Subject: Machining arm for our trimming cells

We build enclosed cells in which foundries mill and drill large aluminium castings. We need a floor-standing six-axis robot arm to carry the spindle, 300 a year. Operators crash these arms, and fitters have to repair them on site.

The arm must carry 190 kg at a nominal reach of 2,040 mm, from the column's axis to the wrist's centre. Take the load at the tool face. Cutting adds up to 500 N in any direction, and the tool should then give less than 1 mm. Fixtures stand nearly all round, so the column must swing through at least 330°. The three main joints should reach 80°/s and the wrist joints 100°/s. We want 12,000 hours before a gear overhaul, with joints averaging 3 rpm, rapid moves included.

Cutting fluid and fine chips hit the arm for whole shifts. If a main joint overruns its travel at full speed, no casting may break. Any motor must come off without dismantling the arm.

The arm may weigh 1,500 kg at most, the limit of our lift truck. Our floor plates have eight M20 holes, at (±302, ±232) and (±250, ±282) mm from the column's axis. The tool face is ISO 9409-1-160-11-M12. Our cabinet supplies 400 V three-phase through three M40 power plugs and two size 16 B plugs, and there is a 6 mm air line at up to 6 bar.

We are aiming at 45,000 euros an arm, without the cabinet. We understand that you mill, turn, grind, weld and work sheet in house, and that your suppliers cast, forge, mould, stamp, extrude, cut gears, harden and coat.

Regards,
Head of purchasing, machining cells

**Design reasoning**

## What full stretch asks of the shoulder

The skeleton is 315 mm from column to shoulder, 800 mm to the elbow, then 245 mm up and 890 mm along to the wrist's centre. Stretched out, that is 315 + 800 + √(245² + 890²) = 2,038 mm. The tool face lies 240 mm further on, so the load acts 1.963 m from the shoulder.

The load alone asks 190 × 9.81 × 1.963 = 3.7 kN m. With the links' estimated masses the shoulder holds about 7.8 kN m. A cutting force of 500 N adds 1.0, which makes 8.8 kN m. This figure sizes the arm.

## Holding it without a balancer

A counterweight 0.5 m behind the shoulder would need 7,800 / (9.81 × 0.5) = 1,590 kg, more than the whole arm may weigh. A spring balancer is lighter, but puts two more pivots and a cylinder among the chips. A parallel link would add bearings and shorten the elbow's travel. So the arm is a plain chain of links, and the shoulder's drive carries everything.

That drive is a two-stage cycloidal reducer of 236:1 with its motor on the joint's axis. The motor gives 53 N m at stall: 53 × 236 × 0.8 = 10.0 kN m, so the reducer's 9.7 kN m at 5 rpm is the limit. At 90°/s the motor turns 15 × 236 = 3,540 rpm, just inside its 3,600.

At the elbow the load alone asks only 190 × 9.81 × 1.163 = 2.2 kN m, and a smaller reducer would do. It gets the same one all the same, with a 30 N m motor that gives 5.6 kN m. One reducer to buy and one pattern of seats and screws serve the price. The cost is a heavier elbow for the shoulder to carry.

## Swinging the column round its own cables

The harness has to pass through a joint that turns ±166°. Cables round the outside would need a large loop in the chips, so they go up the middle. The column's reducer is therefore hollow, at 40:1, and its motor stands 186 mm to one side. A pinion of 24 teeth drives a centre gear of 100, which makes 167:1 in all. The 30 N m motor gives 30 × 167 × 0.8 = 4.0 kN m.

Swinging the stretched arm, at an estimated 2,000 kg m², up to 105°/s (1.83 rad/s) in 0.5 s takes 7.3 kN m, and its rotor and gears ask some 2.2 more. The drive's peak is 10. A tube of 85 mm bore keeps the leads out of the grease. About 1.2 m of each lead lies free under it. The leads are allowed ±185°, which twists them by some 155° a metre.

## Keeping motors out of the fluid at the wrist

A wrist motor is 130 mm square and 236 mm long. Mounted at the wrist, three of them would sit in the spray, 1.7 m from the shoulder. They go behind the elbow, where their weight helps balance the forearm.

Three concentric shafts run forward: a 50 mm tube for J4, a 30 mm tube for J5 and a 14 mm solid shaft for J6. J4 ends in a hollow 75:1 reducer in the forearm's nose. J5 goes through a mitre pair to another 75:1. J6 goes through two mitre pairs, with a spur pair between them in the fork's cheek, to 105:1.

J4 and J5 each give 12 × 2 × 75 × 0.8 = 1.4 kN m. A spindle with its centre of gravity 0.3 m ahead of the tool face needs 1,864 N × 0.54 m = 1.0 kN m. J6 is held to its reducer's 800 N m.

The price of this layout is that the wrist's motions are coupled, and the controller has to cancel that. J6's motor already turns 4,000 rpm, its limit, at 200°/s, so J6 may have to slow slightly while J4 or J5 moves.

## Iron castings and an aluminium forearm

Base, turret, lower arm, wrist body and fork are ductile iron, which is more than twice as stiff as aluminium for the same section. The forearm is aluminium A356. In iron the same casting would weigh 2.6 times as much, and all of that would hang on the shoulder.

At 300 a year sand casting suits all six. Welded boxes would need many curved plates and stress relief, and permanent moulds would not pay. The castings are drafted for the mould and get about 3 mm of stock on machined faces. Both reducer seats of the lower arm look the same way, so they are finished in one set-up. Three ribs, 18 mm thick, tie the turret's shoulder to its hub.

The motors come in two cross-sections. Their housings are sawn from extrusions, and the 146 and 221 mm large housings share one section. Caps are moulded, 900 a year of each size. Sheet covers and brackets are laser-cut, which needs no tools of their own. Spur gears are hobbed from 16MnCr5 and case-hardened. Their flanks run at up to 22 m/s, so a gear shop hones them afterwards.

## Letting fluid in where it does no harm

Joints and motors are closed by O-rings, gaskets and lip seals. J4 and J6 have a second seal outside their reducer's own. The forearm holds the wrist's drive shafts, which run dry, so a regulator keeps it 0.1 bar above the room. The lower arm's hollow holds nothing that fluid can harm. It stays vented, with two 12 mm drains.

## When a joint runs past its end

Rubber alone would throw the arm back. Shoulder and elbow instead crush a column of soft aluminium 2° past each end of travel. The forward shoulder column is 34 mm square and stands 56 mm above its foot. At 105 MPa it starts to yield at 34² × 105 = 121 kN. An estimated 3.2 kJ shortens it by 21 mm. Each column stands with its whole foot on a casting, so its screws carry none of the blow, and a fitter replaces it afterwards.

The arm's upright joint turns almost once round. With the controller alone to limit it, a failure could tear its 400 V leads. Beside the 330° asked for and 2° of overrun at each end, 26° are left, or 159 mm at the stop. Two aluminium columns would take 112 mm of that and leave too little iron to back them. So a dog on the turret's front, 84 mm wide, bends a steel post behind the base's dome, which it meets at 168° either way. On two M16 screws, 100 mm apart, the post would pull at one of them with some 120 kN. It is therefore a plain 60 mm bar of S355, pressed 107 mm deep into a boss of the base, and a beam across the cable tunnel carries the boss.

The swinging arm brings ½ × 2,000 × 1.83² = 3.3 kJ, the rotor and the gears about 1.0, and the motor, if it still pushes at its peak, 1.1. The post resists with 335 × 60³ / 6 = 12.1 kN m, so these 5.4 kJ bend it by 0.45 rad, or 26°. The column then stands at 174°, inside the leads' ±185°. The dog bears 79 mm above the boss, with 12.1 / 0.079 = 153 kN. The strongest steel sold as S355, at 630 MPa, would make that 290 kN. The dog's root then carries 290,000 / (84 × 88) = 39 MPa of shear, but the bore's mouth some 380 MPa, where the iron may dent. Before release the dog's bending and twist and the boss's walls have to be worked out; the overrun test then has to show that neither cracks. Afterwards a fitter saws off the bent end, taps the stump, draws it and drives in a new post.

The post has a cost in service. The 24 case screws of the column's reducer are reached through a hole in the turret's deck, and two of them come under it only at 172.5° either way. To take that reducer off, a fitter first removes the post in the same way, then turns the column there slowly, inside the leads' ±185°. The arm runs again only with a new post.

## Building and servicing it

The six motors, the forearm with its drives and the wrist body with its shafts are built on the bench. Then the base takes its stop post, its reducer, the turret, the lower arm, the forearm and the wrist, in that order. The harness follows. From the turret to the forearm it runs in a 46 mm conduit, with 875 mm free at the elbow.

Every motor unbolts from outside, and the wrist pinions pass through their motors' pilot holes. The brake is inside the motor, so the arm must be propped first. A prop that slips or is forgotten drops the arm or the spindle on the fitter. So the manual must call for the spindle to come off, and for a rated stand or a crane to hold arm and wrist, before any motor is loosened. A cap can come off with the brake still holding. Four D cells behind a cover on the base keep the turn counts while power is off.

## Check against the brief

- **Load and reach:** for 190 kg and the cutting force the shoulder needs 8.8 of its 9.7 kN m. Both are estimates, so this stays open until the links are weighed and the reducer's maker confirms its rating. The reach is 2,038 mm, 2 mm under the nominal figure.
- **Under 1 mm at 500 N:** to be tested. The turret's share is estimated at 0.1 mm; the reducers' share is open and has to be summed from their makers' stiffness figures.
- **Swing of 330°:** met, with 332°. The column's stop is touched 2° past each end, and the leads allow 370°.
- **Speeds:** met by the drives' ratings, with 105, 90 and 90°/s at the main joints and 120, 120 and 200°/s at the wrist, except that the shoulder and elbow at full stretch are to be tested. The shoulder can run at that speed only in short moves: lifting then takes 7.8 kN m × 1.57 rad/s / 0.8 = 15 kW from an 8 kW motor, and the reducer is rated 7.0 kN m at that speed. For the 80°/s you ask, the motor's torque curve has to show more than 41 N m at 3,150 rpm, or a larger motor must go in.
- **12,000 hours:** to be tested. Steady milling at full stretch gives the shoulder's reducer 6,000 × (15/3) × (7.0/8.8)^(10/3) ≈ 14,000 h, but the torque peaks of rapid moves are not in that sum, nor are the wrist's gears. Both have to be worked out from your cells' cycles; for 12,000 h the shoulder's mean must not pass 9.2 kN m. The ratings are estimates until the reducers are ordered.
- **Fluid and chips:** to be tested.
- **Overrun:** to be tested at shoulder, elbow and column.
- **Motor change:** met, with the spindle off and the arm and wrist held.
- **Repair on site:** open. Motors and aluminium columns unbolt, but changing the pressed-in post, perhaps in a dented bore, has to be tried with a fitter's tools.
- **1,500 kg:** met, at an estimated 1,300 kg.
- **Floor holes, tool face, plugs and air:** met, with eight 24 mm holes at your places, eleven M12 on a 160 mm circle, three M40 and two 16 B sockets, and a 6 mm union for 10 bar.
- **300 a year:** the processes suit it, but the machine hours for 1,800 castings a year are still to be planned.
- **45,000 euros:** not costed; it needs quotes for reducers, motors and castings. The shared reducer, the two motor sections and the untooled sheet parts serve it.

design.py (build123d, millimetres) builds the pieces and their assembly, and ends with product, the parts list, where each made piece names the folder of its shop programs. Its other words: bodies: what moves as one, the first standing still; joins: how the copies of a body hold; joints: a tree, each at 0 in the pose drawn; loops: pins that close a linkage; couples: gears, screws, belts and cables; cables: drawn only; order: each copy with the way it comes from, and how far; show: about six seconds of the product at work; stands: false if it is held, hung or bolted down; mounted: what a wall, door or bench holds; yearly: how many are made in a year; spec: the ratings, loads, sizes and flows of such a product; drives: what moves each axis; tools: tool points with their payload. Part 1 of 6:

FILE: design.py
"""Six-axis machining robot, 190 kg at 2040 mm."""
import math
from bisect import bisect
from collections import namedtuple
from functools import cache
from itertools import accumulate

from build123d import *


# ---- Skeleton. In each link's own frame x points forward, y to the robot's left and z up.
SHOULDER_X, SHOULDER_Z = 315, 700
ARM_LENGTH = 800
ELBOW_RISE, FOREARM_LENGTH, FLANGE_X = 245, 890, 240
ARM_LEAN, FOREARM_PITCH = 25.5, 20
SHOULDER, ELBOW, ROLL_AXIS = (SHOULDER_X, SHOULDER_Z), (0, ARM_LENGTH), (0, ELBOW_RISE)
DRAFT = 1.5
STOCK = 3  # on cast faces that are machined

# ---- Threads: pitch, tap drill, clearance hole, head diameter, key
THREADS = {3: (0.5, 2.5, 3.4, 5.5, 2.5), 4: (0.7, 3.3, 4.5, 7, 3), 5: (0.8, 4.2, 5.5, 8.5, 4), 6: (1, 5, 6.6, 10, 5), 8: (1.25, 6.8, 9, 13, 6),
           10: (1.5, 8.5, 11, 16, 8), 12: (1.75, 10.2, 13.5, 18, 10), 16: (2, 14, 17.5, 24, 14), 20: (2.5, 17.5, 22, 30, 17)}
# DIN 6885 keys by width: height, depth in the shaft, depth in the hub
KEYS = {4: (4, 2.5, 1.8), 5: (5, 3, 2.3), 6: (6, 3.5, 2.8), 8: (7, 4, 3.3), 10: (8, 5, 3.3)}

# A group of like holes: their mouths, the way in, diameter, depth, length of thread, counterbore (d, depth), and the pitch of a fine thread
Holes = namedtuple("Holes", "places way d depth thread sink pitch", defaults=(0, None, None))
# A turned shape along z: where it starts, then (diameter, up to z[, diameter there]) outside and inside, the chamfer of its edges, and a drilled bore that has none
Round = namedtuple("Round", "start outer inner edge plain", defaults=((), 0.5, 0))
# A keyway on the +x side of a shaft along z: the shaft's diameter, the key's width and length, and its middle
Keyway = namedtuple("Keyway", "shaft width length z")
Gear = namedtuple("Gear", "module teeth start end")
# An O-ring in a face: the face's level, the way into it, the ring's middle diameter and its cord. It is squeezed 20% and fills its groove to 76%
Groove = namedtuple("Groove", "level way middle cord")
SQUEEZED, GROOVE_WIDTH = 0.8, 1.3  # as shares of a cord's or a gasket's thickness
GASKET_T, TICK_DEPTH = 1.5, 0.3
GASKET_GAP = SQUEEZED * GASKET_T


def spot(axis, u, v, h):
    """The point at h along the axis; u and v are the other two coordinates, in the order x, y, z."""
    return {"x": (h, u, v), "y": (u, h, v), "z": (u, v, h)}[axis]


def polar(r, angle, centre=(0, 0)):
    return centre[0] + r * math.cos(math.radians(angle)), centre[1] + r * math.sin(math.radians(angle))


def circle_of(d, count, first=0, centre=(0, 0), skip=()):
    return [polar(d / 2, first + 360 * k / count, centre) for k in range(count) if k not in skip]


def tapped(way, h, points, d, thread, depth=None, pitch=None):
    """Tapped holes that go in along way ("-z") from the level h."""
    return Holes([spot(way[1], *p, h) for p in points], way, d, depth or thread + math.ceil(3 * (pitch or THREADS[d][0])), thread, None, pitch)


def ports(way, h, points, depth, thread=12):
    """Holes M10x1 for a taper plug or a grease nipple."""
    return tapped(way, h, points, 10, thread, depth, pitch=1)


def drilled(way, h, points, d, depth, sink=None):
    return Holes([spot(way[1], *p, h) for p in points], way, d, depth, 0, sink)


def cleared(way, h, points, screw, depth, sink=None):
    return drilled(way, h, points, THREADS[screw][2], depth, sink)


def box_corners(u0, u1, v0, v1, r=0):
    return [(u0, v0, r), (u1, v0, r), (u1, v1, r), (u0, v1, r)]


def cut_corners(u0, u1, v0, v1, cut, r=0):
    return [(u0 + cut, v0, r), (u1 - cut, v0, r), (u1, v0 + cut, r), (u1, v1 - cut, r), (u1 - cut, v1, r), (u0 + cut, v1, r), (u0, v1 - cut, r), (u0, v0 + cut, r)]


def lug_corners(centre, angle, r0, r1, width, r=6):
    """A rectangle that stands out from a centre, between two radii."""
    return [(*polar(side * width / 2, angle + 90, polar(reach, angle, centre)), r) for reach, side in ((r0, -1), (r1, -1), (r1, 1), (r0, 1))]


# ---- Servo motors. z = 0 is the mounting face and the shaft points to -z
Motor = namedtuple("Motor", "side scallop corner flange pilot groove bolt_circle bolt bore tie_circle tie_angle tie rear pocket rim dome shaft tip seal front_bearing rear_bearing rotor brake spring socket stator_key shrink retainer")
# A wave spring: its strip, its fitted and free heights, and its push when fitted. A bearing's retainer: bore, outside, screw circle and screw
Spring, Retainer = namedtuple("Spring", "bore outside t fitted free newtons"), namedtuple("Retainer", "bore outside circle screw")
# The housing is warmed to 200 C for its stator; the shrink, on the diameter, holds up to 135 C
LARGE = Motor(side=180, scallop=(48, 56, 36), corner=14, flange=22, pilot=(114.3, 5), groove=Groove(0, 1, 123, 3), bolt_circle=200, bolt=12, bore=150, tie_circle=172, tie_angle=26, tie=6, rear=70, pocket=50, rim=10,
              dome=(118, 32), shaft=Keyway(32, 10, 40, -33), tip=-58, seal=(35, 52, 7), front_bearing=(35, 72, 17), rear_bearing=(25, 52, 15), rotor=(50, 98), brake=(126, 44, 30, 8), socket=(25, 30), stator_key=8,
              spring=Spring(43.5, 51.6, 0.6, 2.4, 4.8, 100), shrink=0.2, retainer=Retainer(64, 100, 86, 5))
SMALL = Motor(side=130, scallop=(38, 42, 22), corner=12, flange=16, pilot=(100, 4), groove=Groove(0, 1, 108.5, 2.5), bolt_circle=145, bolt=8, bore=104, tie_circle=124, tie_angle=25, tie=5, rear=56, pocket=40, rim=8,
              dome=(86, 26), shaft=Keyway(20, 6, 32, -29), tip=-50, seal=(25, 40, 7), front_bearing=(25, 52, 15), rear_bearing=(17, 40, 12), rotor=(36, 66), brake=(84, 34, 20, 6), socket=(20, 22), stator_key=6,
              spring=Spring(33.2, 39.6, 0.5, 1.9, 3.55, 70), shrink=0.14, retainer=Retainer(46, 74, 62, 4))
SHORT_BODY, LONG_BODY, SMALL_BODY = 146, 221, 129  # lengths of the stator housings
SPIGOT, SPIGOT_PLAY, SHAFT_SHOULDER = 4, 0.1, -8
PLAY, TIGHT, SLIP, KEY_FIT = 0.06, 0.012, 0.02, 0.02  # on the diameter of pilots, of tight and of sliding bearing seats, and on the width of P9 keyways
RETAINER_T, BEARING_PROUD = 3, 0.2  # the front bearing stands proud of its flange, so that the retainer clamps its outer ring, warm or cold
SHOULDER_GAP = 1.5  # between a large motor's shoulder and the hub on its shaft
BOARD_SIDE, BOARD_CORNER, BOARD_THICK, BOARD_LIFT = 50, 4, 1.6, 12
BOARD_SCREWS = [(-21, -21), (21, 21)]
CAP_WALL, CAP_END_WALL = 2.5, 4

# ---- Base
FOOT_X, FOOT_Y, FOOT_TOP, FOOT_RELIEF, FOOT_CORNER = 360, 316, 36, 6, 36
BASE_TOP, BASE_WALL, BASE_REAR = 218, 18, -496
DOME, DOME_BLEND = [(316, 20), (296, 128), (250, BASE_TOP + STOCK)], [(300, 30), (338, 30), (338, FOOT_TOP - 1), (314, FOOT_TOP + 1, 20), (308, 66), (300, 66)]
FLOOR_BOLTS = [(sx * x, sy * y) for x, y in ((302, 232), (250, 282)) for sx in (1, -1) for sy in (1, -1)]  # M20
JACKING_HOLES = [(sx * 318, sy * 280) for sx in (1, -1) for sy in (1, -1)]
# A steel post limits J1 to less than a turn, as ISO 10218-1 asks. It is pressed into a boss behind the dome, over a beam (along x and z) across the cable tunnel
SWING_STOP_X, SWING_STOP_D, SWING_STOP_DEPTH, SWING_STOP_TOP = -350, 60, 107, 366
SWING_BOSS, SWING_BOSS_TOP, SWING_BEAM = (-404, -298, -80, 80), 260, (-400, -300, 143, 200)
SIDE_COVER, SIDE_SCREWS = (-127, 103, 8, 167), [(x, z) for x in (-115, 91) for z in (20, 155)]
PANEL, PANEL_SCREWS = (-225, 225, 14, 196), [(y, z) for y in (-212, 0, 212) for z in (25, 185)]
BATTERY_FLOOR, BATTERY_MIDDLE, FUSE_MIDDLE, BATTERY_GLAND = -271, (-12, 72), (-30, 124), (40, 124)  # the closed pocket behind the side cover
BATTERY_SCREW_SPAN, FUSE_SCREW_SPAN = 160, 52
BOX_BACK, GLAND_PLATE_SCREWS, EARTH_POINT = -406, [(y, z) for y in (-138, 138) for z in (60, 150)], (-176, 80)  # the connector box's back wall
ZERO_STEP = 212
ZERO_SCREWS = [(-14, -280), (14, -280)]

# ---- J1: hollow cycloidal reducer, centre gear and pinion
J1_RING, J1_PILOT, J1_RING_TOP, J1_CARRIER_TOP, J1_CARRIER_BOTTOM, J1_SPIGOT = 500, 440, 268, 333, 195, 330
J1_CASE_CIRCLE = 470
J1_CASE_BOLTS = circle_of(J1_CASE_CIRCLE, 24, 7.5)
J1_CARRIER_BOLTS = circle_of(376, 16, 11.25, skip=(11, 12))
J1_RATIO = 40
CENTRE_GEAR, J1_PINION_TEETH = Gear(3, 100, 356, 386), 24
CENTRE_GEAR_BOLTS = circle_of(152, 8)
J1_MOTOR_ANGLE, J1_MOTOR_Z = -86.4, 535
J1_MOTOR = polar(CENTRE_GEAR.module * (CENTRE_GEAR.teeth + J1_PINION_TEETH) / 2, J1_MOTOR_ANGLE)
PINION_BEARING, PINION_BEARING_Z = (50, 80, 16), 424
PINION_WELL, PINION_WELL_Z = 92, 446  # the bearing passes freely down to its seat
GREASE_BYPASS = polar(-48.5, J1_MOTOR_ANGLE, J1_MOTOR)  # it leads from the well past the bearing, and ends over the gears' mesh
TUBE_D, TUBE_BOLTS = 100, circle_of(116, 4, 45)

# ---- Turret
SKIRT_R, SKIRT_BOTTOM, DECK_R, DECK_TOP, DECK_UNDER, TURRET_WALL = 311, 284, 303, 424, 396, 22
TUBE_SEAT_Z, TURRET_FLANGE_Y, TURRET_CLEAR_R = 432, -5, 226
BUTTRESS = [(330, 30, 285, -215, 215, 2, 0), (375, 60, 296, -228, 190, 2.2, 0), (420, 105, 322, -226, 150, 2.8, 0), (470, 148, 372, -212, 100, 3.6, 0), (520, 160, 425, -196, 76, 4, 0),
            (580, 162, 458, -172, 66, 4, 0), (640, 162, 468, -136, 56, 4, 0), (700, 166, 464, -100, 48, 4, 0)]
# Three ribs inside the buttress tie its front wall and the shoulder to the hub on the J1 carrier; their outline passes round the gear chamber
BUTTRESS_RIB, BUTTRESS_RIB_T, BUTTRESS_RIBS_Y = [(170, 340), (480, 340), (480, SHOULDER_Z), (120, SHOULDER_Z), (120, 410), (170, 410)], 18, (40, -30, -100)
FORK_PAD_Y, FORK_PAD_X, FORK_PAD_Z = 270, (105, 200), (378, 414)
FORK_PAD_SEAT, STOP_PAD_X, STOP_BLOCK_X = (98, 370), 400, 346
STOP_BLOCK_BOLTS, STOP_PAD_BOLTS = [(58, 443), (90, 443)], [(-49, 453)]
STOP_FOOT_CORNER, STOP_COLUMN = (42, 414), (106, 140, 438, 472)  # the stop block's foot reaches from this corner to its column, along y and z
STOP_FOOT, STOP_HEIGHT, STOP_PAD_HEIGHT = 16, 72, 30
STOP_BOSS, STOP_BOSS_Y = [(220, 408, 8), (353, 408, 6), (353, 479, 6), (280, 479, 8)], 142  # it backs the whole block
STOP_RECESS, STOP_RECESS_Z = (STOP_BLOCK_X, 390, STOP_FOOT_CORNER[0] - 10, 170), 476
FRONT_BOSS = (385, 424, 499, 521)  # over the stops, along x and z
SWING_DOG, SWING_DOG_HALF = [(270, 338), (366, 338, 8), (366, 376, 8), (316, 426), (270, 426)], 42  # it meets J1's post at 168 degrees either way
BRACKET_SEAT_Z, BRACKET_BOLTS = 432, [(-150, 122), (-60, 122)]
EYE_BOSS, EYE_BOSS_RADII, EYE_BOSS_TOP = (-155, -175), (22, 32), 440
VERNIER_Y, VERNIER_TOP = -310, 320  # a flat on the skirt
PEDESTAL_HALF, MOTOR_GUARD_SCREWS = 91, [(-56, 525), (-30, 525)]

# ---- J2 and J3 share a two-stage cycloidal reducer; levels along y, from the motor's face
JOINT_FLOOR, JOINT_STEP, JOINT_FACE, JOINT_RING_TOP, ARM_FACE, ARM_SEAT = 28, 58, 80, 106, 140, 185
JOINT_RING, JOINT_PILOT, JOINT_SPIGOT, JOINT_FLANGE_R, POCKET_R = 398, 330, 200, 203, 144
JOINT_BOLT_CIRCLE, JOINT_BOLTS, ARM_BOLT_CIRCLE, ARM_BOLTS = 364, 24, 250, 18
JOINT_RATIO = 236
JOINT_DOWEL = polar(130, 180 / ARM_BOLTS)
SEAT_PORT_CIRCLE, ARM_PORT_CIRCLE = 216, 124  # grease goes in through the arm and out beside the motor

# ---- Lower arm: rows along its length, (s, x0, x1, y0, y1, fullness, parting)
ARM_PARTING, ARM_WALL = 215, 14
ARM_ROWS = [(s, x0, x1, y0, y1, n, ARM_PARTING) for s, x0, x1, y0, y1, n in [
    (-226, -226, 226, 146, 322, (6, 8)), (30, -223, 223, 146, 330, (6, 8)), (100, -200, 214, 146, 385, (6, 8)), (170, -164, 202, 146, 452, (6, 7)), (260, -128, 190, 148, 470, (6, 6)),
    (340, -110, 190, 150, 452, (6, 6)), (420, -90, 204, 150, 424, (6, 6)), (500, -68, 220, 150, 398, (6, 6)), (580, -94, 222, 148, 384, (6, 6)), (660, -142, 218, 146, 372, (6, 7)),
    (740, -184, 208, 146, 356, (6, 8)), (998, -198, 198, 146, 338, (6, 8))]]
ARM_ENDS = dict(start=(226, "z"), end=(198, "z"), spans=32)
ARM_HUBS = [((0, 0), 186), (ELBOW, 166)]  # with the radius of the bolt recess in the far side
ARM_VENTS = [(26, 321), (80, 486)]
# Cutting fluid that comes in by the vents leaves by a drain on each side of the shoulder's hub: its mouth, and its way in, square to the skin
ARM_DRAINS = {"front": ((183, 382, 111), (-0.4, -0.75, 0.5)), "rear": ((-170, 260, 164), (1, 0, -0.4))}
ARM_CLAMPS = [((10, 235), 472), ((60, 590), 390)]  # pads for the conduit and their levels
CLAMP_SPAN, CONDUIT_D, SADDLE = 84, 46, 52
# Stop lugs: direction from the axis, radii, width, level of the face
ELBOW_STOP, SHOULDER_STOP = (-63, 208, 278, 66, 120), (70, 204, 234, 76, 103)  # the J5 motor passes over J2's
SHOULDER_TOE = [(180, 0), (268, 0), (268, 30)]  # the end of J2's lug as it meets the stop block: how far under the axis, and how far behind its flank
ARM_ANVIL, ANVIL_HALF = (104.5, 425), 23  # direction and radius of a pad on the arm's back, which meets the rear buffer; a rib backs it
ANVIL_RIB, ANVIL_RIB_Z = [(-120, 140), (20, 140), (20, 170, 10), (-70, 310, 10), (-120, 310)], (411, 429)
J2_RANGE, J3_RANGE, OVERRUN = (-60, 120), (-140, 60), 2
RUBBER_T = 6

# ---- Forearm: rows along it, (x, y0, y1, z0, z1, fullness above and below, widest line)
FOREARM_REAR, NOSE_X, FOREARM_WALL, FOREARM_FLANGE_Y = -200, 650, 14, 42
FOREARM_ROWS = [(x, -w, w, z0, z1, n, ELBOW_RISE) for x, w, z0, z1, n in [
    (FOREARM_REAR - 6, 139, 80, 380, (3.5, 2.6)), (-170, 139, 58, 380, (3.5, 2.6)), (-125, 139, -30, 380, (3.5, 2.6)), (-60, 139, -140, 380, (3.5, 2.7)), (10, 139, -166, 380, (3.4, 2.8)),
    (90, 139, -150, 380, (3.3, 2.8)), (170, 138, -96, 381, (3, 2.7)), (250, 138, -26, 382, (2.7, 2.4)), (330, 137, 42, 382, (2.4, 2.2)), (410, 137, 86, 382, (2.2, 2.1)),
    (490, 137, 104, 382, 2), (570, 137, 108, 382, 2), (NOSE_X + 6, 137, 108, 382, 2)]]
BULKHEAD = (-130, -110)
PLATE_Y = -143
PLATE_OUTLINE = [(240, 331, 3), (-194, 331, 3), (-194, 132, 3), (-154, 132, 3), (-118, 179), (240, 179, 3)]
PLATE_SCREWS = [(229, 320), (227, 191), (184, 299), (184, 247), (20, 299), (20, 247), (-30, 194), (-45, 194), (-95, 194), (-110, 194), (-183, 320), (-30, 320), (-45, 320)]
FOREARM_PADS_X, FOREARM_PADS_Z = (20, 104), 401
AIR_INLET = (-59, 286)
GUARD_Y, GUARD_SCREWS = 141, [(345, 207), (440, 250)]
FLANK_RELIEF, FLANK_Y = (-215, -134, 110, 200), 120  # the lower arm's lugs pass over it
NOSE_PAD, FOREARM_RIB = (596, 102, 24), [(138, -108), (162, -111, 20), (288, -1, 20), (296, 24), (200, -40)]  # the pad's rear end, underside and half width
BELLY_PAD = (485, 530, 99, 116)  # along x and z
REAR_LUG_SCREW = (-204, -59)
BULKHEAD_PORTS = circle_of(124, 6, 0, ROLL_AXIS, skip=(5,))  # the casting is clamped through them; they are plugged afterwards

# Lugs at J2 and J3, most with a zero mark: direction, radii, width, level
TURRET_LUG, FOREARM_LUGS = (62, 180, 222, 70, 36), [(-78, 180, 216, 84, 44), (-130, 180, 206, 44, 44)]
ARM_LUGS = [(ELBOW, (-83, 194, 246, 46, 124)), ((0, 0), (86, 218, 244, 50, 125))]

# ---- Buffers: their size along y and across it, their length, their screw and the y of their middle. A seat is a place, and the direction in which it looks
Buffer = namedtuple("Buffer", "across width length screw y")
SHOULDER_BUFFER, ELBOW_BUFFER, BUFFER_FLOOR = Buffer(32, 32, 70, 6, ARM_PARTING), Buffer(20, 35, 48, 5, 133), 6
HORN_ANGLE = ARM_ANVIL[0] - J2_RANGE[0] + OVERRUN
HORN_SEAT = polar(SHOULDER_BUFFER.length, HORN_ANGLE + 90, polar(ARM_ANVIL[1], HORN_ANGLE, SHOULDER)), HORN_ANGLE - 90
# The horn stands on the turret's deck and leads the rear buffer's blow straight into the skirt
HORN = [(-198, 400, 6), (-80, 400, 6), (-118, 520, 150), *lug_corners(*HORN_SEAT, 0, STOCK + 1, 56, 4)[1:3], (-198, 500, 100)]
HORN_Y = (ARM_PARTING - ANVIL_HALF, ARM_PARTING + ANVIL_HALF)


def elbow_seat(lug, r, end):
    """The forearm's seat for the buffer that this lug's rubber meets at the radius r, past this end of J3's range."""
    side = math.copysign(1, end)
    angle = lug[0] + ARM_LEAN - FOREARM_PITCH + end + side * OVERRUN
    rubber = lug[3] / 2 + RUBBER_T - (ARM_SEAT - ELBOW_BUFFER.y - ELBOW_BUFFER.across / 2) * math.tan(math.radians(DRAFT))
    return polar(rubber + ELBOW_BUFFER.length, angle + side * 90, polar(r, angle)), angle - side * 90


ELBOW_SEATS = [elbow_seat(ELBOW_STOP, 243, J3_RANGE[1]), elbow_seat(ARM_LUGS[0][1], 226, J3_RANGE[0])]
ELBOW_POCKET, ELBOW_POCKET_Y, ELBOW_ABUTMENT = (0, 62, 76, 10), 118, (-46, STOCK + 1, 60, 8)  # from each seat: start, end, width and corner

# ---- Wrist drive at the forearm's rear
GEAR_COVER_THICK = 30
REAR_MODULE, REAR_FACE = 2, 16
REAR_TEETH = {4: (60, 30), 5: (60, 30), 6: (48, 42)}  # of gear and pinion
REAR_GEAR_X = {4: -154, 5: -175, 6: -196}  # rear faces of the three gears
WRIST_MOTOR_ANGLES = {4: 150, 5: 30, 6: 270}
WRIST_MOTORS = {k: polar(REAR_MODULE * sum(REAR_TEETH[k]) / 2, a, ROLL_AXIS) for k, a in WRIST_MOTOR_ANGLES.items()}
GEAR_COVER_BOLTS = [(side * y, z) for y, z in ((40, 367), (127, 220), (108, 146), (20, 92)) for side in (1, -1)]
GEAR_COVER_DOWELS = [(-132, 262), (132, 262)]
GEAR_COVER_OUTLINE = [(-143, 379, 40), (-143, 200, 80), (-96, 81, 50), (96, 81, 50), (143, 200, 80), (143, 379, 40)]
BULKHEAD_BEARING = (65, 90, 13)

# ---- J4: hollow reducer in the nose; levels along the forearm
J4_SEAT_X, J4_FACE_X, J4_PILOT, J4_RING, J4_RATIO = 585, 628, 196, 240, 75
J4_CASE_BOLTS = circle_of(220, 16, 11.25)
J4_SEAL = (238, 252, 10)

# ---- Wrist, about its centre
WRIST_BACK, WRIST_FLANGE_FRONT, WRIST_SPIGOT = J4_FACE_X - FOREARM_LENGTH, -236, 120
WRIST_BOLTS = [polar(86, middle + 13 * k) for middle in (45, 135, 225, 315) for k in range(-2, 3)]
NECK = [(75, WRIST_FLANGE_FRONT), (60, -205), (54, -150)]
BARREL_R, BARREL_Y, FORK_GAP = 78, 62, 66
NECK_BEARING, NECK_BEARING_X = (40, 80, 18), (-190, -80.5)
MITRE_PASSAGE, MITRE_PASSAGE_END = 75, -55  # the large mitre goes in through it
NECK_PAD_X, NECK_PAD_Y, RING_FLAT = -140, -58, (228, 124.5, -98)  # seats of J5's two marks; the second by direction, radius and level
J4_DOWEL, J5_DOWEL, J6_DOWEL = (86, 0), (54, 0), (45, 0)  # one clocks each carrier
J5_RING_R, J5_FACE_Y, J5_RING_Y, J5_COVER_Y, J5_CROWN_Y, J5_PILOT, J5_SPIGOT, J5_RATIO = 126, -115, -135, -147, -176, 200, 90, 75
J5_CASE_CIRCLE = 230
J5_CASE_BOLTS = circle_of(J5_CASE_CIRCLE, 36, skip=(0, 9, 18, 27))
J5_CARRIER_BOLTS = circle_of(124, 12, 15)
J5_RANGE = 125
CHEEK_R, CHEEK_POCKET_R, CHEEK_FLOOR, CHEEK_FACE, CHEEK_STEP = 84, 66, 118, 160, 104
TRANSFER_GEAR = Gear(2, 60, 132, 152)
TRANSFER_X = TRANSFER_GEAR.module * TRANSFER_GEAR.teeth
CHEEK_SCREWS = [polar(75, a, (TRANSFER_X * (abs(a) < 90), 0)) for a in (-70, -25, 25, 70, 110, 155, 205, 250)] + [(TRANSFER_X / 2, side * 75) for side in (1, -1)]
SLEEVE_D, SLEEVE_BOLTS = 50, circle_of(64, 4, 45)
SUPPORT_BEARING, SUPPORT_Y = (SLEEVE_D, 72, 12), 41
SUPPORT_NOTCH = (-40, -20, -15, 15)  # along x and z: the bearing's shoulder is cored away where the large mitre's room runs under it
FORK_FACE_X, J6_HOUSING_X, J6_PILOT, J6_RING, J6_RATIO = 165, 210, 150, 190, 105
FORK_ROWS = [(30, -106, 140, -72, 72, 5, 0), (80, -106, 146, -86, 86, 5, 0), (125, -110, 148, -100, 100, 4.5, 0), (150, -120, 148, -116, 116, 4, 0), (FORK_FACE_X + 6, -124, 148, -120, 120, 4, 0)]
FORK_RIB, FORK_RIB_Z = (36, 140, 71, 86), 93  # along the far cheek's edges
FORK_TAIL, FORK_TAIL_Z, FORK_TAIL_SCREWS = (-82, -30, 70, 94), -70, [(-67, 82)]  # a tool's hose clamp goes on it
J6_CASE_BOLTS = circle_of(172, 12, 15)
J6_HOUSING_BOLTS = [(y, z) for y in (-86, 78) for z in (-82, 82)]
J6_CARRIER_D, J6_CARRIER_BOLTS = 138, circle_of(118, 12, 15)  # 6 of wall outside the M8 threads


# ---- Features


def way_of(way):
    return Vector(spot(way[1], 0, 0, 1 if way[0] == "+" else -1) if isinstance(way, str) else way)


def outline(corners, place=lambda u, v: (u, v, 0)):
    """A closed wire through corners (u, v[, radius])."""
    ends, edges = [], []
    for before, here, after in zip([corners[-1], *corners[:-1]], corners, [*corners[1:], corners[0]]):
        p, r = Vector(place(*here[:2])), here[2] if len(here) > 2 else 0
        a, b = ((Vector(place(*q[:2])) - p).normalized() for q in (before, after))
        half = math.radians(a.get_angle(b)) / 2
        ends.append((p + a * (r / math.tan(half)), p + (a + b).normalized() * (r / math.sin(half) - r), p + b * (r / math.tan(half))) if r else (p, None, p))
    for (start, middle, end), after in zip(ends, [*ends[1:], ends[0]]):
        edges += [Edge.make_three_point_arc(start, middle, end)] if middle else []
        edges += [Edge.make_line(end, after[0])] if (end - after[0]).length > 1e-6 else []
    return Wire(edges)


def face_of(corners):
    face = Face(outline(corners))
    return face if face.normal_at().Z > 0 else -face


def inset(corners, by):
    """The corners of an outline that lies so far inside."""
    points = [Vector(*c[:2]) for c in corners]
    turn = math.copysign(1, sum(a.cross(b).Z for a, b in zip(points, [*points[1:], points[0]])))
    moved = []
    for before, here, after, corner in zip([points[-1], *points[:-1]], points, [*points[1:], points[0]], corners):
        a, b = (Vector(0, 0, turn).cross(d.normalized()) for d in (here - before, after - here))
        p = here + (a + b) * (by / (1 + a.dot(b)))
        moved.append((p.X, p.Y, *corner[2:]))
    return moved


def prism(axis, corners, start, end):
    return Solid.extrude(Face(outline(corners, lambda u, v: spot(axis, u, v, start))), Vector(spot(axis, 0, 0, end - start)))


def drafted(axis, corners, *levels, widest=None, draft=DRAFT, edge=0):
    """A prism through levels along the axis that narrows both ways from its widest level (the first, if none is named); edge bevels the last end."""
    widest, slope = levels[0] if widest is None else widest, math.tan(math.radians(draft))
    rows = [(h, abs(h - widest) * slope) for h in levels]
    if edge:
        rows[-1:] = [(levels[-1] - math.copysign(edge, levels[-1] - levels[0]) * (1 - math.sin(a)), rows[-1][1] + edge * (1 - math.cos(a))) for a in (0, math.pi / 4, math.pi / 2)]
    return Solid.make_loft([outline(inset(corners, by), lambda u, v: spot(axis, u, v, h)) for h, by in rows], ruled=True)


def rod(axis, centre, d, start, end, end_d=None):
    plane = Plane(spot(axis, *centre, start), z_dir=spot(axis, 0, 0, end - start))
    return Solid.make_cone(d / 2, end_d / 2, abs(end - start), plane) if end_d else Solid.make_cylinder(d / 2, abs(end - start), plane)


def revolved(axis, centre, corners):
    """A body of revolution from corners (radius, level[, fillet])."""
    seam = lambda r, h: spot(axis, *polar(r, 183, centre), h)
    return Solid.revolve(Face(outline(corners, seam)), 360, Axis(spot(axis, *centre, 0), spot(axis, 0, 0, 1)))


def roof(way, level, pull, reach, half=900):
    """All beyond a face that is cast with draft: it stands at level, reach from the parting along the pull, and further out at the parting."""
    axis, sign = way[1], 1 if way[0] == "+" else -1
    along = next(a for a in "xyz" if a not in (axis, pull))
    rows = [(level + sign * (reach - abs(p)) * math.tan(math.radians(1)), p) for p in (-half, 0, half)] + [(level + sign * 300, half), (level + sign * 300, -half)]
    return prism(along, [(h, p) if axis < pull else (p, h) for h, p in rows], -half, half)


def core_drill(holes):
    return round(holes.d - holes.pitch, 1) if holes.pitch else THREADS[holes.d][1] if holes.thread else holes.d


def hole_set(*groups):
    """The solids that groups of holes take away; threads stand at their major diameter."""
    solids = []
    for holes in groups:
        core = core_drill(holes) / 2
        wall = [(holes.d / 2, -0.5), (holes.d / 2, holes.thread), (core, holes.thread)] if holes.thread else [(core, -0.5)]
        if holes.sink:
            wall = [(holes.sink[0] / 2, -4), (holes.sink[0] / 2, holes.sink[1]), (core, holes.sink[1])]
        tool = revolved("z", (0, 0), [(0, wall[0][1]), *wall, (core, holes.depth), (0, holes.depth + core * math.tan(math.radians(31)))])
        solids += [tool.moved(Plane(p, z_dir=way_of(holes.way)).location) for p in holes.places]
    return solids


def groove_ring(g):
    half = GROOVE_WIDTH * g.cord / 2
    return revolved("z", (0, 0), box_corners(g.middle / 2 - half, g.middle / 2 + half, g.level, g.level + g.way * SQUEEZED * g.cord))


def tick(start, end, out):
    """An engraved line on a face that looks along out: a V, 0.3 deep."""
    start, end, out = Vector(start), Vector(end), way_of(out)
    across = (end - start).normalized().cross(out)
    return Solid.extrude(Face(Wire.make_polygon([start - out * TICK_DEPTH, start + across * TICK_DEPTH, start - across * TICK_DEPTH])), end - start)


def largest(shape):
    return max(shape.solids(), key=lambda s: s.volume)


def step_line(start, steps):
    """Corners (radius, z) along one side of a turned shape."""
    points = []
    for d, end, *end_d in steps:
        points += [(d / 2, start), ((end_d or [d])[0] / 2, end)]
        start = end
    return [p for k, p in enumerate(points) if not k or p != points[k - 1]]


def round_section(shape):
    """Half the section of a turned shape, with its outside edges chamfered; the edges of narrow grooves stay sharp."""
    points = step_line(shape.start, shape.outer) + step_line(shape.start, shape.inner or [(0, shape.outer[-1][1])])[::-1]
    corners, count = [], len(points)
    for k, here in enumerate(points):
        far, before, after, beyond = (points[(k + n) % count] for n in (-2, -1, 1, 2))
        a, b = Vector(before) - Vector(here), Vector(after) - Vector(here)
        groove = min(math.dist(far, before) if abs(a.Y) < 1e-6 and a.length < 2.5 else 9, math.dist(after, beyond) if abs(b.Y) < 1e-6 and b.length < 2.5 else 9) < 4
        if 2 * here[0] not in (0, shape.plain) and a.cross(b).Z < 0 and abs(a.dot(b)) < 1e-6 and min(a.length, b.length) >= 2 * shape.edge > 0 and not groove:
            corners += [tuple(Vector(here) + d.normalized() * shape.edge)[:2] for d in (a, b)]
        else:
            corners.append(here)
    return corners


def revolve_round(shape):
    """Revolves a turned shape in the part that is being built."""
    revolve(Plane.XZ * face_of(round_section(shape)), Axis.Z)


def cut_holes(*groups):
    add(hole_set(*groups), mode=Mode.SUBTRACT)


def cut(*solids):
    for solid in solids:
        add(solid, mode=Mode.SUBTRACT)


def join(*solids):
    for solid in solids:
        add(solid)


ACROSS_Y = Plane((0, 0, 0), x_dir=(0, 0, 1), z_dir=(0, 1, 0))  # rows run up z, and the mould opens along y


# ---- Sculpted bodies, lofted through rows


def section(x, y0, y1, z0, z1, n, mid, slope, side, spans):
    """The outline across X at x: y0 to y1 wide at height mid, z0 to z1 high. n: 2 an ellipse, 3 full, 6 nearly square; (above, below) if they differ. Both halves lean in from mid by slope, the draft."""
    y, half, edges = (y0 + y1) / 2, (y1 - y0) / 2, []
    for high, power in zip((z1 - mid, z0 - mid), n if isinstance(n, tuple) else (n, n)):
        if abs(high) < 1e-6:
            edges.append(Edge.make_line((x, y1, mid), (x, y0, mid)))
            continue
        lean = min(slope * abs(high), 0.6 * half)
        turns = [k * math.pi / 400 for k in range(401)]
        rise = [abs(math.sin(t)) ** (2 / power) if 0 < k < 400 else 0 for k, t in enumerate(turns)]
        fine = [Vector(x, y + (half - lean * r) * math.copysign(abs(math.cos(t)) ** (2 / power), math.cos(t)), mid + high * r) for t, r in zip(turns, rise)]
        run = [0, *accumulate((b - a).length for a, b in zip(fine, fine[1:]))]
        spots = [(bisect(run, s := run[-1] * k / spans) - 1, s) for k in range(1, spans)]
        points = [fine[0], *(fine[i] + (fine[i + 1] - fine[i]) * ((s - run[i]) / (run[i + 1] - run[i])) for i, s in spots), fine[-1]]
        ways = [Vector(0, -lean, way * high).normalized() * (run[-1] / spans) for way in (1, -1)]
        edges.append(Edge.make_spline(points, ways, parameters=list(range(spans + 1)), scale=False))
    return Wire([edges[side < 0], Edge.make_line((x, y0, mid), (x, y1, mid))] if side else edges)


def rounded(s, depth, how):
    """Rows that close the end s over depth: a "dome", a barrel about "y" or "z" (which narrows at its tip, for draft), or "flat" with an edge of that radius."""
    x, y0, y1, z0, z1, n, mid = s
    y, out = (y0 + y1) / 2, []
    for f in (0.12, 0.2, 0.3, 0.4, 0.5, 0.6, 0.7, 0.8, 0.87, 0.93, 0.97, 0.99, 1):
        fy, fz = {"dome": (f, f), "y": (1, f), "z": (f, 1 - (1 - f) ** 4 * 1.3), "flat": (1, 1)}[how]
        edge = abs(depth) * (1 - f) * (how == "flat")
        out.append((x + depth * (1 - math.sqrt(1 - f * f)), y + (y0 - y) * fy + edge, y + (y1 - y) * fy - edge, mid + (z0 - mid) * fz + edge, mid + (z1 - mid) * fz - edge, n, mid))
    return out


def even(rows):
    """Rows at even steps, on curves that pass through the given ones and never overshoot them: a loft through uneven sections bulges."""
    flat = [(*r[:5], *(r[5] if isinstance(r[5], tuple) else (r[5], r[5])), r[6]) for r in rows]
    steps = [math.hypot(b[0] - a[0], max(abs(v - u) for u, v in zip(a[1:5], b[1:5]))) for a, b in zip(flat, flat[1:])]
    rates = [[(v - u) / h for u, v in zip(a, b)] for a, b, h in zip(flat, flat[1:], steps)]
    slopes = [rates[0], *([2 * p * q / (p + q) if p * q > 0 else 0 for p, q in zip(a, b)] for a, b in zip(rates, rates[1:])), rates[-1]]
    out, count = [], min(max(round(sum(steps) / 15), 20), 40)
    for i in range(count):
        s, k = i * sum(steps) / (count - 1), 0
        while k < len(steps) - 1 and s > steps[k]:
            s, k = s - steps[k], k + 1
        t, h = s / steps[k], steps[k]
        r = [(1 + 2 * t) * (1 - t) ** 2 * a + t * (1 - t) ** 2 * h * p + t * t * (3 - 2 * t) * b + t * t * (t - 1) * h * q for a, b, p, q in zip(flat[k], flat[k + 1], slopes[k], slopes[k + 1])]
        out.append((*r[:5], (r[5], r[6]), r[7]))
    return out


def laid(rows, wall, start, end, past):
    rows = [(*r[:5], r[5] if len(r) > 5 else 2.5, r[6] if len(r) > 6 else (r[3] + r[4]) / 2) for r in rows]
    if wall:
        slope = lambda k, i: (rows[min(k + 1, len(rows) - 1)][i] - rows[max(k - 1, 0)][i]) / (rows[min(k + 1, len(rows) - 1)][0] - rows[max(k - 1, 0)][0])
        rows = [(r[0], *(r[i] + wall * math.hypot(1, slope(k, i)) * (1 if i % 2 else -1) for i in range(1, 5)), *r[5:]) for k, r in enumerate(rows)]
    for way, how in ((1, start), (-1, end)):
        first, rest = (rows[0], rows[1:]) if way > 0 else (rows[-1], rows[-2::-1])
        first = (first[0] + way * (wall if how else -past * bool(wall)), *first[1:])
        rows = ((rounded(first, way * max(how[0] - wall, 1), how[1]) if how else [first]) + rest)[::way]
    return even(rows)


def body(rows, wall=0.0, start=None, end=None, side=0, past=1.0, draft=1.5, at=Plane.XY, spans=12):
    """A smooth solid along X through rows (x, y0, y1, z0, z1, n, mid); n and mid may be left off; mid = z0 (a flat bottom) is for solid bodies with square or dome ends only.
    start, end: (depth, "dome", "y", "z" or "flat") closes that end inside the first or last x, round or with an edge radius, and the next row lies further in than depth; None cuts it square and leaves it open.
    With wall: the room inside, which runs past an open end. side: 1 or -1 gives only what lies above or below mid; a room then reaches 1 past it, so that a half shell is the one less the other. at: where X, Y and Z lie."""
    rows = [(*r[:6], r[6] - side * bool(wall)) for r in laid(rows, wall, start, end, past)]
    near = [(rows[max(k - 1, 0)], rows[min(k + 1, len(rows) - 1)]) for k in range(len(rows))]
    steep = [min(math.hypot(1, max(abs(b[1] - a[1]), abs(b[2] - a[2])) / (b[0] - a[0])), 4) for a, b in near]
    return Solid.make_loft([at * section(*r, math.tan(math.radians(draft)) * s, side, spans) for r, s in zip(rows, steep)])


# ---- Castings: the blank as it leaves the sand, its cored room, and the machined piece

BASE_HOLES = {
    "floor": drilled("-z", FOOT_TOP, FLOOR_BOLTS, 24, FOOT_TOP + 1, (42, 2)),
    "jacking": tapped("-z", FOOT_TOP, JACKING_HOLES, 12, FOOT_TOP + 4, FOOT_TOP + 8),
    "reducer": tapped("-z", BASE_TOP, J1_CASE_BOLTS, 12, 24),
    "swing stop": drilled("-z", SWING_BOSS_TOP, [(SWING_STOP_X, 0)], 8, SWING_BOSS_TOP - SWING_BEAM[2] + 1, (SWING_STOP_D, SWING_STOP_DEPTH)),  # the small hole lets the air out
    "zero plate": tapped("-z", ZERO_STEP, ZERO_SCREWS, 5, 10),
    "side cover": tapped("+y", -FOOT_Y, SIDE_SCREWS, 8, 14),
    "battery": tapped("+y", BATTERY_FLOOR, [(x + side * span / 2, z) for (x, z), span in ((BATTERY_MIDDLE, BATTERY_SCREW_SPAN), (FUSE_MIDDLE, FUSE_SCREW_SPAN)) for side in (1, -1)], 4, 9),
    "battery gland": tapped("+y", BATTERY_FLOOR, [BATTERY_GLAND], 12, 11, 20, pitch=1.5),
    "gland plate": tapped("+x", BOX_BACK, GLAND_PLATE_SCREWS, 6, 10),
    "earth": tapped("+x", BOX_BACK, [EARTH_POINT], 6, 11),
    "transport": tapped("+y", -FOOT_Y, [(-450, z) for z in (39, 74, 137)], 12, 18, 24),
    "datum": tapped("-x", FOOT_X, [(-15, 22), (15, 22)], 8, 14),
    "panel": tapped("+x", BASE_REAR, PANEL_SCREWS, 8, 14)}


def dome(wall, bottom, top):
    """The base's dome, or its inside, with the corners that close it."""
    low, middle, high = ((r - wall, 0, z) for r, z in DOME)
    arc = Edge.make_three_point_arc(low, middle, high)
    corners = [high, (0, 0, high[2]), (0, 0, bottom), (low[0] + 0.02 * (low[2] - bottom), 0, bottom), low]
    whole = Solid.revolve(Face(Wire([arc, *(Edge.make_line(a, b) for a, b in zip(corners, corners[1:]))])), 360, Axis.Z).rotate(Axis.Z, 180)
    return whole & rod("z", (0, 0), 700, bottom - 1, top) if top < high[2] else whole


@cache
def base_blank():
    x, y = FOOT_X + STOCK, FOOT_Y + STOCK
    with BuildPart() as blank:
        add(drafted("z", cut_corners(-x - 40, x, -y, y, FOOT_CORNER, 10), FOOT_RELIEF, FOOT_TOP, draft=1, edge=4))
        join(dome(2, FOOT_RELIEF + 2, BASE_TOP + STOCK),
             drafted("z", box_corners(BASE_REAR - 6, -384, -y - 3, y + 3, 14), FOOT_RELIEF, 210, draft=1, edge=8),  # connector box
             drafted("z", box_corners(-420, -100, -165, 165, 10), FOOT_RELIEF + 2, 204, edge=9),  # cable tunnel
             drafted("z", box_corners(-420, -362, -186, 186, 9), FOOT_RELIEF + 4, 198, edge=6),  # ribs between tunnel and box
             revolved("z", (0, 0), DOME_BLEND) & drafted("z", box_corners(-x, x, 5 - y, y - 5), 20, 80, draft=1),
             drafted("z", box_corners(-352, -200, -112, 112, 16), 190, BASE_TOP + STOCK, edge=6),
             drafted("z", box_corners(*SWING_BOSS, 16), 190, SWING_BOSS_TOP + STOCK, edge=6),
             drafted("z", box_corners(-138, 116, -y - 3, -150, 10), FOOT_RELIEF, 172, draft=1, edge=4),  # battery box
             drafted("z", box_corners(-86, 74, -298, -200, 14), 150, ZERO_STEP + STOCK, draft=3, edge=4),
             drafted("z", [(200, -215, 8), (x - 1, -165, 8), (x - 1, 165, 8), (200, 215, 8)], 20, 60, draft=1, edge=6),  # datum ledge
             drafted("z", box_corners(200, 326, -120, 120, 14), 40, 78, draft=8, edge=6))
        for sx in (1, -1):
            for sy in (1, -1):
                pad = [(100, y - 1), (x - FOOT_CORNER - 2, y - 1), (x - 1, y - FOOT_CORNER - 2), (x - 1, 170), (262, 170), (100, 296)]
                add(drafted("z", [(sx * u, sy * v, 5) for u, v in pad], FOOT_RELIEF, -STOCK, draft=3))
    return blank.part


@cache
def base_room():
    with BuildPart() as room:
        add(dome(BASE_WALL + 2, -10, BASE_TOP - 36))
        cut(prism("y", box_corners(-118, 94, 16, 159, 26), -FOOT_Y, BATTERY_FLOOR + 16))
        join(rod("z", (0, 0), J1_PILOT - 2 * STOCK, 100, BASE_TOP + 10),
             prism("x", box_corners(-142, 142, 22, 186, 16), BOX_BACK + 20, -150), prism("x", box_corners(-124, 124, 52, 158, 16), BOX_BACK - 10, BOX_BACK + 30),
             prism("y", box_corners(BASE_REAR + 18, BOX_BACK, 24, 190, 14), -FOOT_Y + 30, FOOT_Y - 30),
             prism("x", box_corners(-198, 198, 38, 172, 14), BASE_REAR - 12, -450),
             prism("y", box_corners(-102, 78, 32, 143, 14), -FOOT_Y - 12, BATTERY_FLOOR))
        cut(prism("y", box_corners(*SWING_BEAM, 10), -150, 150))
    return room.part


@cache
def make_base():
    with BuildPart() as base:
        add(base_blank())
        cut(base_room(),
            prism("z", box_corners(-600, 400, -400, 400), -10, 0), prism("z", box_corners(-600, 400, -400, 400), BASE_TOP, 240) - prism("z", inset(box_corners(*SWING_BOSS), -8), 200, 270),
            prism("z", box_corners(*SWING_BOSS), SWING_BOSS_TOP, 270),
            prism("z", box_corners(-100, 90, -310, -257), ZERO_STEP, 240),
            revolved("z", (0, 0), [(0, 170), (J1_PILOT / 2, 170), (J1_PILOT / 2, BASE_TOP - 1), (J1_PILOT / 2 + 1, BASE_TOP), (0, BASE_TOP)]),
            prism("x", box_corners(-400, 400, -10, 240), BASE_REAR - 20, BASE_REAR), prism("x", box_corners(-400, 400, -10, 240), FOOT_X, FOOT_X + 20),
            *(prism("y", box_corners(-600, 400, -10, 240), side * FOOT_Y, side * (FOOT_Y + 20)) for side in (1, -1)))
        cut_holes(*BASE_HOLES.values())
    return base.part


def seat_hole(seat, b):
    """The thread for a buffer's screw."""
    at, angle = seat
    return Holes([spot("y", *at, b.y)], spot("y", *polar(-1, angle), 0), b.screw, 15, 12)


def joint_holes(centre, flange_back):
    """The holes that turret and forearm share: the reducer's circle comes through the flange."""
    return {"reducer": tapped("-y", JOINT_FACE, circle_of(JOINT_BOLT_CIRCLE, JOINT_BOLTS, 7.5, centre), 12, 28, JOINT_FACE - flange_back + 2),
            "motor": tapped("+y", 0, circle_of(LARGE.bolt_circle, 4, 45, centre), LARGE.bolt, 21, 23),
            "seat ports": ports("+y", 0, circle_of(SEAT_PORT_CIRCLE, 4, 0, centre), JOINT_FLOOR + 1)}


def joint_room(centre):
    """The reducer's room and the motor's pilot as they are cored."""
    return revolved("y", centre, [(0, -8), (LARGE.pilot[0] / 2 - STOCK, -8), (LARGE.pilot[0] / 2 - STOCK, JOINT_FLOOR), (146, JOINT_FLOOR, 8), (146, JOINT_STEP - 4), (JOINT_PILOT / 2 - STOCK, JOINT_STEP - 4, 4),
                                  (JOINT_PILOT / 2 - STOCK, JOINT_FACE + 8), (0, JOINT_FACE + 8)])


def motor_pocket(centre, depth):
    return revolved("y", centre, [(0, -STOCK), (POCKET_R, -STOCK, 8), (POCKET_R + depth * math.tan(math.radians(DRAFT)), -depth), (0, -depth)])


MOTOR_SEAT_R = 130


def joint_cuts(centre, clear):
    """The machined seats of reducer and motor."""
    r, pilot = JOINT_PILOT / 2, LARGE.pilot[0] / 2
    return [revolved("y", centre, [(0, JOINT_STEP), (r, JOINT_STEP), (r, JOINT_FACE - 1), (r + 1, JOINT_FACE), (clear, JOINT_FACE), (clear, JOINT_FACE + 25), (0, JOINT_FACE + 25)]),
            revolved("y", centre, [(0, -9), (MOTOR_SEAT_R, -9), (MOTOR_SEAT_R, 0), (pilot + 1, 0), (pilot, 1), (pilot, JOINT_FLOOR + 1), (0, JOINT_FLOOR + 1)])]


TURRET_HOLES = {
    **joint_holes(SHOULDER, TURRET_FLANGE_Y),
    "carrier": tapped("+z", J1_CARRIER_TOP, J1_CARRIER_BOLTS, 16, 26),
    "J1 motor": tapped("-z", J1_MOTOR_Z, circle_of(LARGE.bolt_circle, 4, 45, J1_MOTOR), LARGE.bolt, 23, 25),
    "tube": tapped("-z", TUBE_SEAT_Z, TUBE_BOLTS, 6, 12),
    "bracket": tapped("-z", BRACKET_SEAT_Z, BRACKET_BOLTS, 10, 16),
    "eye bolts": tapped("-z", DECK_TOP + 1, [(-240, 80), (-240, -80), (-30, 250), EYE_BOSS], 12, 24, 32),
    "near pads": tapped("+y", -FORK_PAD_Y, [(s * x, 397) for s in (1, -1) for x in (126, 153, 180)], 12, 18),
    "far pads": tapped("-y", FORK_PAD_Y, [(s * x, 397) for s in (1, -1) for x in (126, 153, 180)], 12, 18),
    "vernier": tapped("+y", VERNIER_Y, [(-20, 306), (20, 306)], 8, 10),
    "grease inlet": ports("+y", J1_MOTOR[1] - 66, [(J1_MOTOR[0] - 18, 472)], 36),
    "grease bypass": drilled("+z", DECK_UNDER, [GREASE_BYPASS], 10, PINION_WELL_Z + 12 - DECK_UNDER),
    "grease outlet": ports("-z", DECK_TOP + 0.5, [(-120, 0)], 30),
    "access": drilled("-z", DECK_TOP + 0.5, [(-J1_CASE_CIRCLE / 2, 0)], 22, 32),  # turning J1 brings 22 of the reducer's 24 case screws under it; the last two need 172.5 degrees, so the swing stop comes out first
    "motor guard": tapped("+y", J1_MOTOR[1] - PEDESTAL_HALF, MOTOR_GUARD_SCREWS, 6, 10, 12),
    "drain": Holes([spot("y", *polar(170, 20, SHOULDER), -50)], spot("y", *polar(-1, 20), 0), 22, 30),
    "stop block": tapped("-x", STOP_BLOCK_X, STOP_BLOCK_BOLTS, 8, 15),
    "stop pad": tapped("-x", STOP_PAD_X, STOP_PAD_BOLTS, 12, 20),
    "buffer": seat_hole(HORN_SEAT, SHOULDER_BUFFER),
    "boss": Holes([(*polar(10, -90 - DRAFT, (FRONT_BOSS[1], 0)), sum(FRONT_BOSS[2:]) / 2)], (*polar(-1, -DRAFT), 0), 8, 17, 13)}

J1_TICK = [(0, VERNIER_Y, z) for z in (SKIRT_BOTTOM, SKIRT_BOTTOM + 14)]


@cache
def turret_blank():
    with BuildPart() as blank:
        add(revolved("z", (0, 0), [(0, SKIRT_BOTTOM), (SKIRT_R, SKIRT_BOTTOM), (SKIRT_R, 342, 8), (DECK_R, 352, 8), (DECK_R, DECK_TOP + 4, 26), (0, DECK_TOP + 4)]))
        cut(roof("+z", DECK_TOP - 5, "y", SKIRT_R))
        join(body(BUTTRESS, at=ACROSS_Y),
             revolved("y", SHOULDER, [(0, JOINT_FACE + STOCK), (JOINT_FLANGE_R - 2, JOINT_FACE + STOCK), (JOINT_FLANGE_R, TURRET_FLANGE_Y, 5), (171, TURRET_FLANGE_Y, 4), (164, -112, 9), (0, -112)]),
             drafted("y", lug_corners(SHOULDER, *TURRET_LUG[:4]), TURRET_LUG[4], JOINT_FACE + STOCK), drafted("y", lug_corners(SHOULDER, -72, 180, 216, 44), 30, JOINT_FACE + STOCK),
             drafted("y", box_corners(280, STOP_PAD_X + STOCK + 2, 420, 490, 8), 0, -76), drafted("y", box_corners(*FRONT_BOSS, 3), 0, -22, edge=2),
             drafted("y", SWING_DOG, -SWING_DOG_HALF, 0, SWING_DOG_HALF, widest=0),
             drafted("y", STOP_BOSS, 0, STOP_BOSS_Y) - rod("y", SHOULDER, 2 * TURRET_CLEAR_R + 2, JOINT_FACE, STOP_BOSS_Y + 1, 2 * TURRET_CLEAR_R + 5), drafted("y", HORN, *HORN_Y, edge=3),
             rod("z", (0, 0), 150, DECK_UNDER, TUBE_SEAT_Z + STOCK, 140),
             prism("z", box_corners(-175, -35, 92, 142, 10), DECK_UNDER, BRACKET_SEAT_Z + STOCK),
             revolved("z", J1_MOTOR, [(0, DECK_UNDER), (74, DECK_UNDER), (74, DECK_TOP - 3), (61, DECK_TOP + 2, 8), (61, J1_MOTOR_Z - 10), (0, J1_MOTOR_Z - 10)]),
             prism("z", [(u + J1_MOTOR[0], v + J1_MOTOR[1], 4) for u, v, _ in cut_corners(-PEDESTAL_HALF, PEDESTAL_HALF, -PEDESTAL_HALF, PEDESTAL_HALF, 12)], J1_MOTOR_Z - 19, J1_MOTOR_Z + STOCK),
             rod("y", (J1_MOTOR[0] - 18, 472), 30, J1_MOTOR[1] - 40, J1_MOTOR[1] - 66, 26),
             revolved("z", EYE_BOSS, [(EYE_BOSS_RADII[0] - 1, DECK_TOP - 8), (EYE_BOSS_RADII[1] + 1, DECK_TOP - 8), (EYE_BOSS_RADII[1], EYE_BOSS_TOP, 3), (EYE_BOSS_RADII[0], EYE_BOSS_TOP, 3)]))
        for side in (1, -1):
            for x0, x1 in (FORK_PAD_X, [-x for x in FORK_PAD_X[::-1]]):
                add(drafted("y", box_corners(x0 - 3, x1 + 3, FORK_PAD_Z[0] - 3, FORK_PAD_Z[1] + 3, 6), side * 170, side * (FORK_PAD_Y + STOCK)))
        cut(motor_pocket(SHOULDER, 280))
    return blank.part


@cache
def turret_room():
    """Under the deck: the ring-shaped hollow, the gear chamber, the pinion's well and the inside of the buttress."""
    outside, hub = SKIRT_R - TURRET_WALL - 6, 212
    with BuildPart() as buttress:
        add(body(BUTTRESS, TURRET_WALL, at=ACROSS_Y))
        cut(rod("z", (0, 0), 2 * hub + 10, 300, DECK_TOP + 4), rod("y", SHOULDER, 2 * (POCKET_R + 26), -300, 5), rod("y", SHOULDER, 2 * JOINT_FLANGE_R - 8, -20, 200),
            prism("z", box_corners(-200, 140, -300, 300), 300, 600), prism("z", box_corners(STOP_BLOCK_X - 28, 420, 12, 200, 10), 400, STOP_RECESS_Z + 18))
    with BuildPart() as room:
        add(revolved("z", (0, 0), [(0, SKIRT_BOTTOM - 2), (outside + 6, SKIRT_BOTTOM - 2), (outside + 6, 335, 8), (outside, 350, 8), (outside, DECK_UNDER, 14), (hub, DECK_UNDER, 10), (hub, J1_CARRIER_TOP - STOCK),
                                   (J1_SPIGOT / 2 - STOCK, J1_CARRIER_TOP - STOCK), (J1_SPIGOT / 2 - STOCK, DECK_UNDER, 6), (TUBE_D / 2 - STOCK, DECK_UNDER), (TUBE_D / 2 - STOCK, TUBE_SEAT_Z + 8), (0, TUBE_SEAT_Z + 8)]))
        cut(rod("z", J1_MOTOR, 124, J1_CARRIER_TOP - STOCK + 8, DECK_UNDER + 1) - rod("z", (0, 0), 2 * hub - 20, 300, 420),
            *(rod("y", (x, z), 24, math.copysign(FORK_PAD_Y - 34, y), math.copysign(SKIRT_R, y)) for name in ("near pads", "far pads") for x, y, z in TURRET_HOLES[name].places if abs(x) < 160))
        join(largest(buttress.part),
             revolved("z", J1_MOTOR, [(0, 350), (44, 350, 4), (44, DECK_UNDER - 1, 4), (36, DECK_UNDER + 8), (36, PINION_WELL_Z + STOCK), (PINION_WELL / 2 - STOCK, PINION_WELL_Z + 10),
                                      (PINION_WELL / 2 - STOCK, J1_MOTOR_Z + 8), (0, J1_MOTOR_Z + 8)]))
        cut(*(prism("y", BUTTRESS_RIB, y - BUTTRESS_RIB_T / 2, y + BUTTRESS_RIB_T / 2) for y in BUTTRESS_RIBS_Y))
    return room.part


@cache
def make_turret():
    pilot, seat, well, (x, z) = LARGE.pilot[0] / 2, (PINION_BEARING[1] + SLIP) / 2, PINION_WELL / 2, FORK_PAD_SEAT
    with BuildPart() as turret:
        add(turret_blank())
        cut(turret_room(), joint_room(SHOULDER), *joint_cuts(SHOULDER, TURRET_CLEAR_R),
            revolved("z", (0, 0), [(0, 320), (216, 320), (216, J1_CARRIER_TOP), (J1_SPIGOT / 2 + 1, J1_CARRIER_TOP), (J1_SPIGOT / 2, J1_CARRIER_TOP + 1), (J1_SPIGOT / 2, J1_CARRIER_TOP + 10), (0, J1_CARRIER_TOP + 10)]),
            revolved("z", (0, 0), [(0, DECK_UNDER - 1), (TUBE_D / 2, DECK_UNDER - 1), (TUBE_D / 2, TUBE_SEAT_Z - 1), (TUBE_D / 2 + 1, TUBE_SEAT_Z), (76, TUBE_SEAT_Z), (76, TUBE_SEAT_Z + 5), (0, TUBE_SEAT_Z + 5)]),
            prism("z", box_corners(-180, -30, 87, 147), BRACKET_SEAT_Z, BRACKET_SEAT_Z + 5),
            revolved("z", J1_MOTOR, [(0, DECK_UNDER - 2), (seat, DECK_UNDER - 2), (seat, PINION_WELL_Z - 1), (seat + 1, PINION_WELL_Z), (well, PINION_WELL_Z), (well, J1_MOTOR_Z - 8), (pilot, J1_MOTOR_Z - 8),
                                     (pilot, J1_MOTOR_Z - 1), (pilot + 1, J1_MOTOR_Z), (124, J1_MOTOR_Z), (124, J1_MOTOR_Z + 5), (0, J1_MOTOR_Z + 5)]),
            prism("y", box_corners(-40, 40, SKIRT_BOTTOM - 20, VERNIER_TOP, 10), VERNIER_Y - 5, VERNIER_Y), tick(*J1_TICK, "-y"),
            prism("x", box_corners(-90, 10, 415, 495), STOP_PAD_X, STOP_PAD_X + 20), prism("z", box_corners(*STOP_RECESS, 10), 400, STOP_RECESS_Z),
            prism("y", lug_corners(*HORN_SEAT, 0, 10, 80, 0), HORN_Y[0] - 1, HORN_Y[1] + 1),
            *(prism("z", box_corners(s * x, s * 230, side * FORK_PAD_Y, side * (FORK_PAD_Y + 50), 10), z, DECK_TOP + 10) for s in (1, -1) for side in (1, -1)))
        cut_holes(*TURRET_HOLES.values())
    return turret.part


ARM_HOLES = {
    "carriers": cleared("-y", ARM_SEAT, [p for hub, _ in ARM_HUBS for p in circle_of(ARM_BOLT_CIRCLE, ARM_BOLTS, 0, hub)], 16, ARM_SEAT - ARM_FACE + 1),
    "dowels": drilled("+y", ARM_FACE, [(hub[0] + JOINT_DOWEL[0], hub[1] + JOINT_DOWEL[1]) for hub, _ in ARM_HUBS], 10, 13),
    "grease": ports("-y", ARM_SEAT + STOCK, [p for hub, _ in ARM_HUBS for p in circle_of(ARM_PORT_CIRCLE, 2, 0, hub)], 42),
    **{f"{name} drain": Holes([at], way, 12, 24) for name, (at, way) in ARM_DRAINS.items()},
    **{f"clamp {k + 1}": tapped("-y", level, [(x - CLAMP_SPAN / 2, z), (x + CLAMP_SPAN / 2, z)], 8, 14) for k, ((x, z), level) in enumerate(ARM_CLAMPS)}}
ARM_PAD_R, ARM_SEAT_RADII = 164, (106, 144)


def on_front_flank(drop, behind=0):
    """A place at the flank of J2's lug that lies flat on the stop block's column; drop is how far under the axis it then lies."""
    turn = J2_RANGE[1] + OVERRUN
    flank = STOP_BLOCK_X + STOP_HEIGHT - SHOULDER_X - (ARM_SEAT - STOP_COLUMN[1]) * math.tan(math.radians(DRAFT))
    return polar(drop, turn - 90, polar(flank + behind, turn))
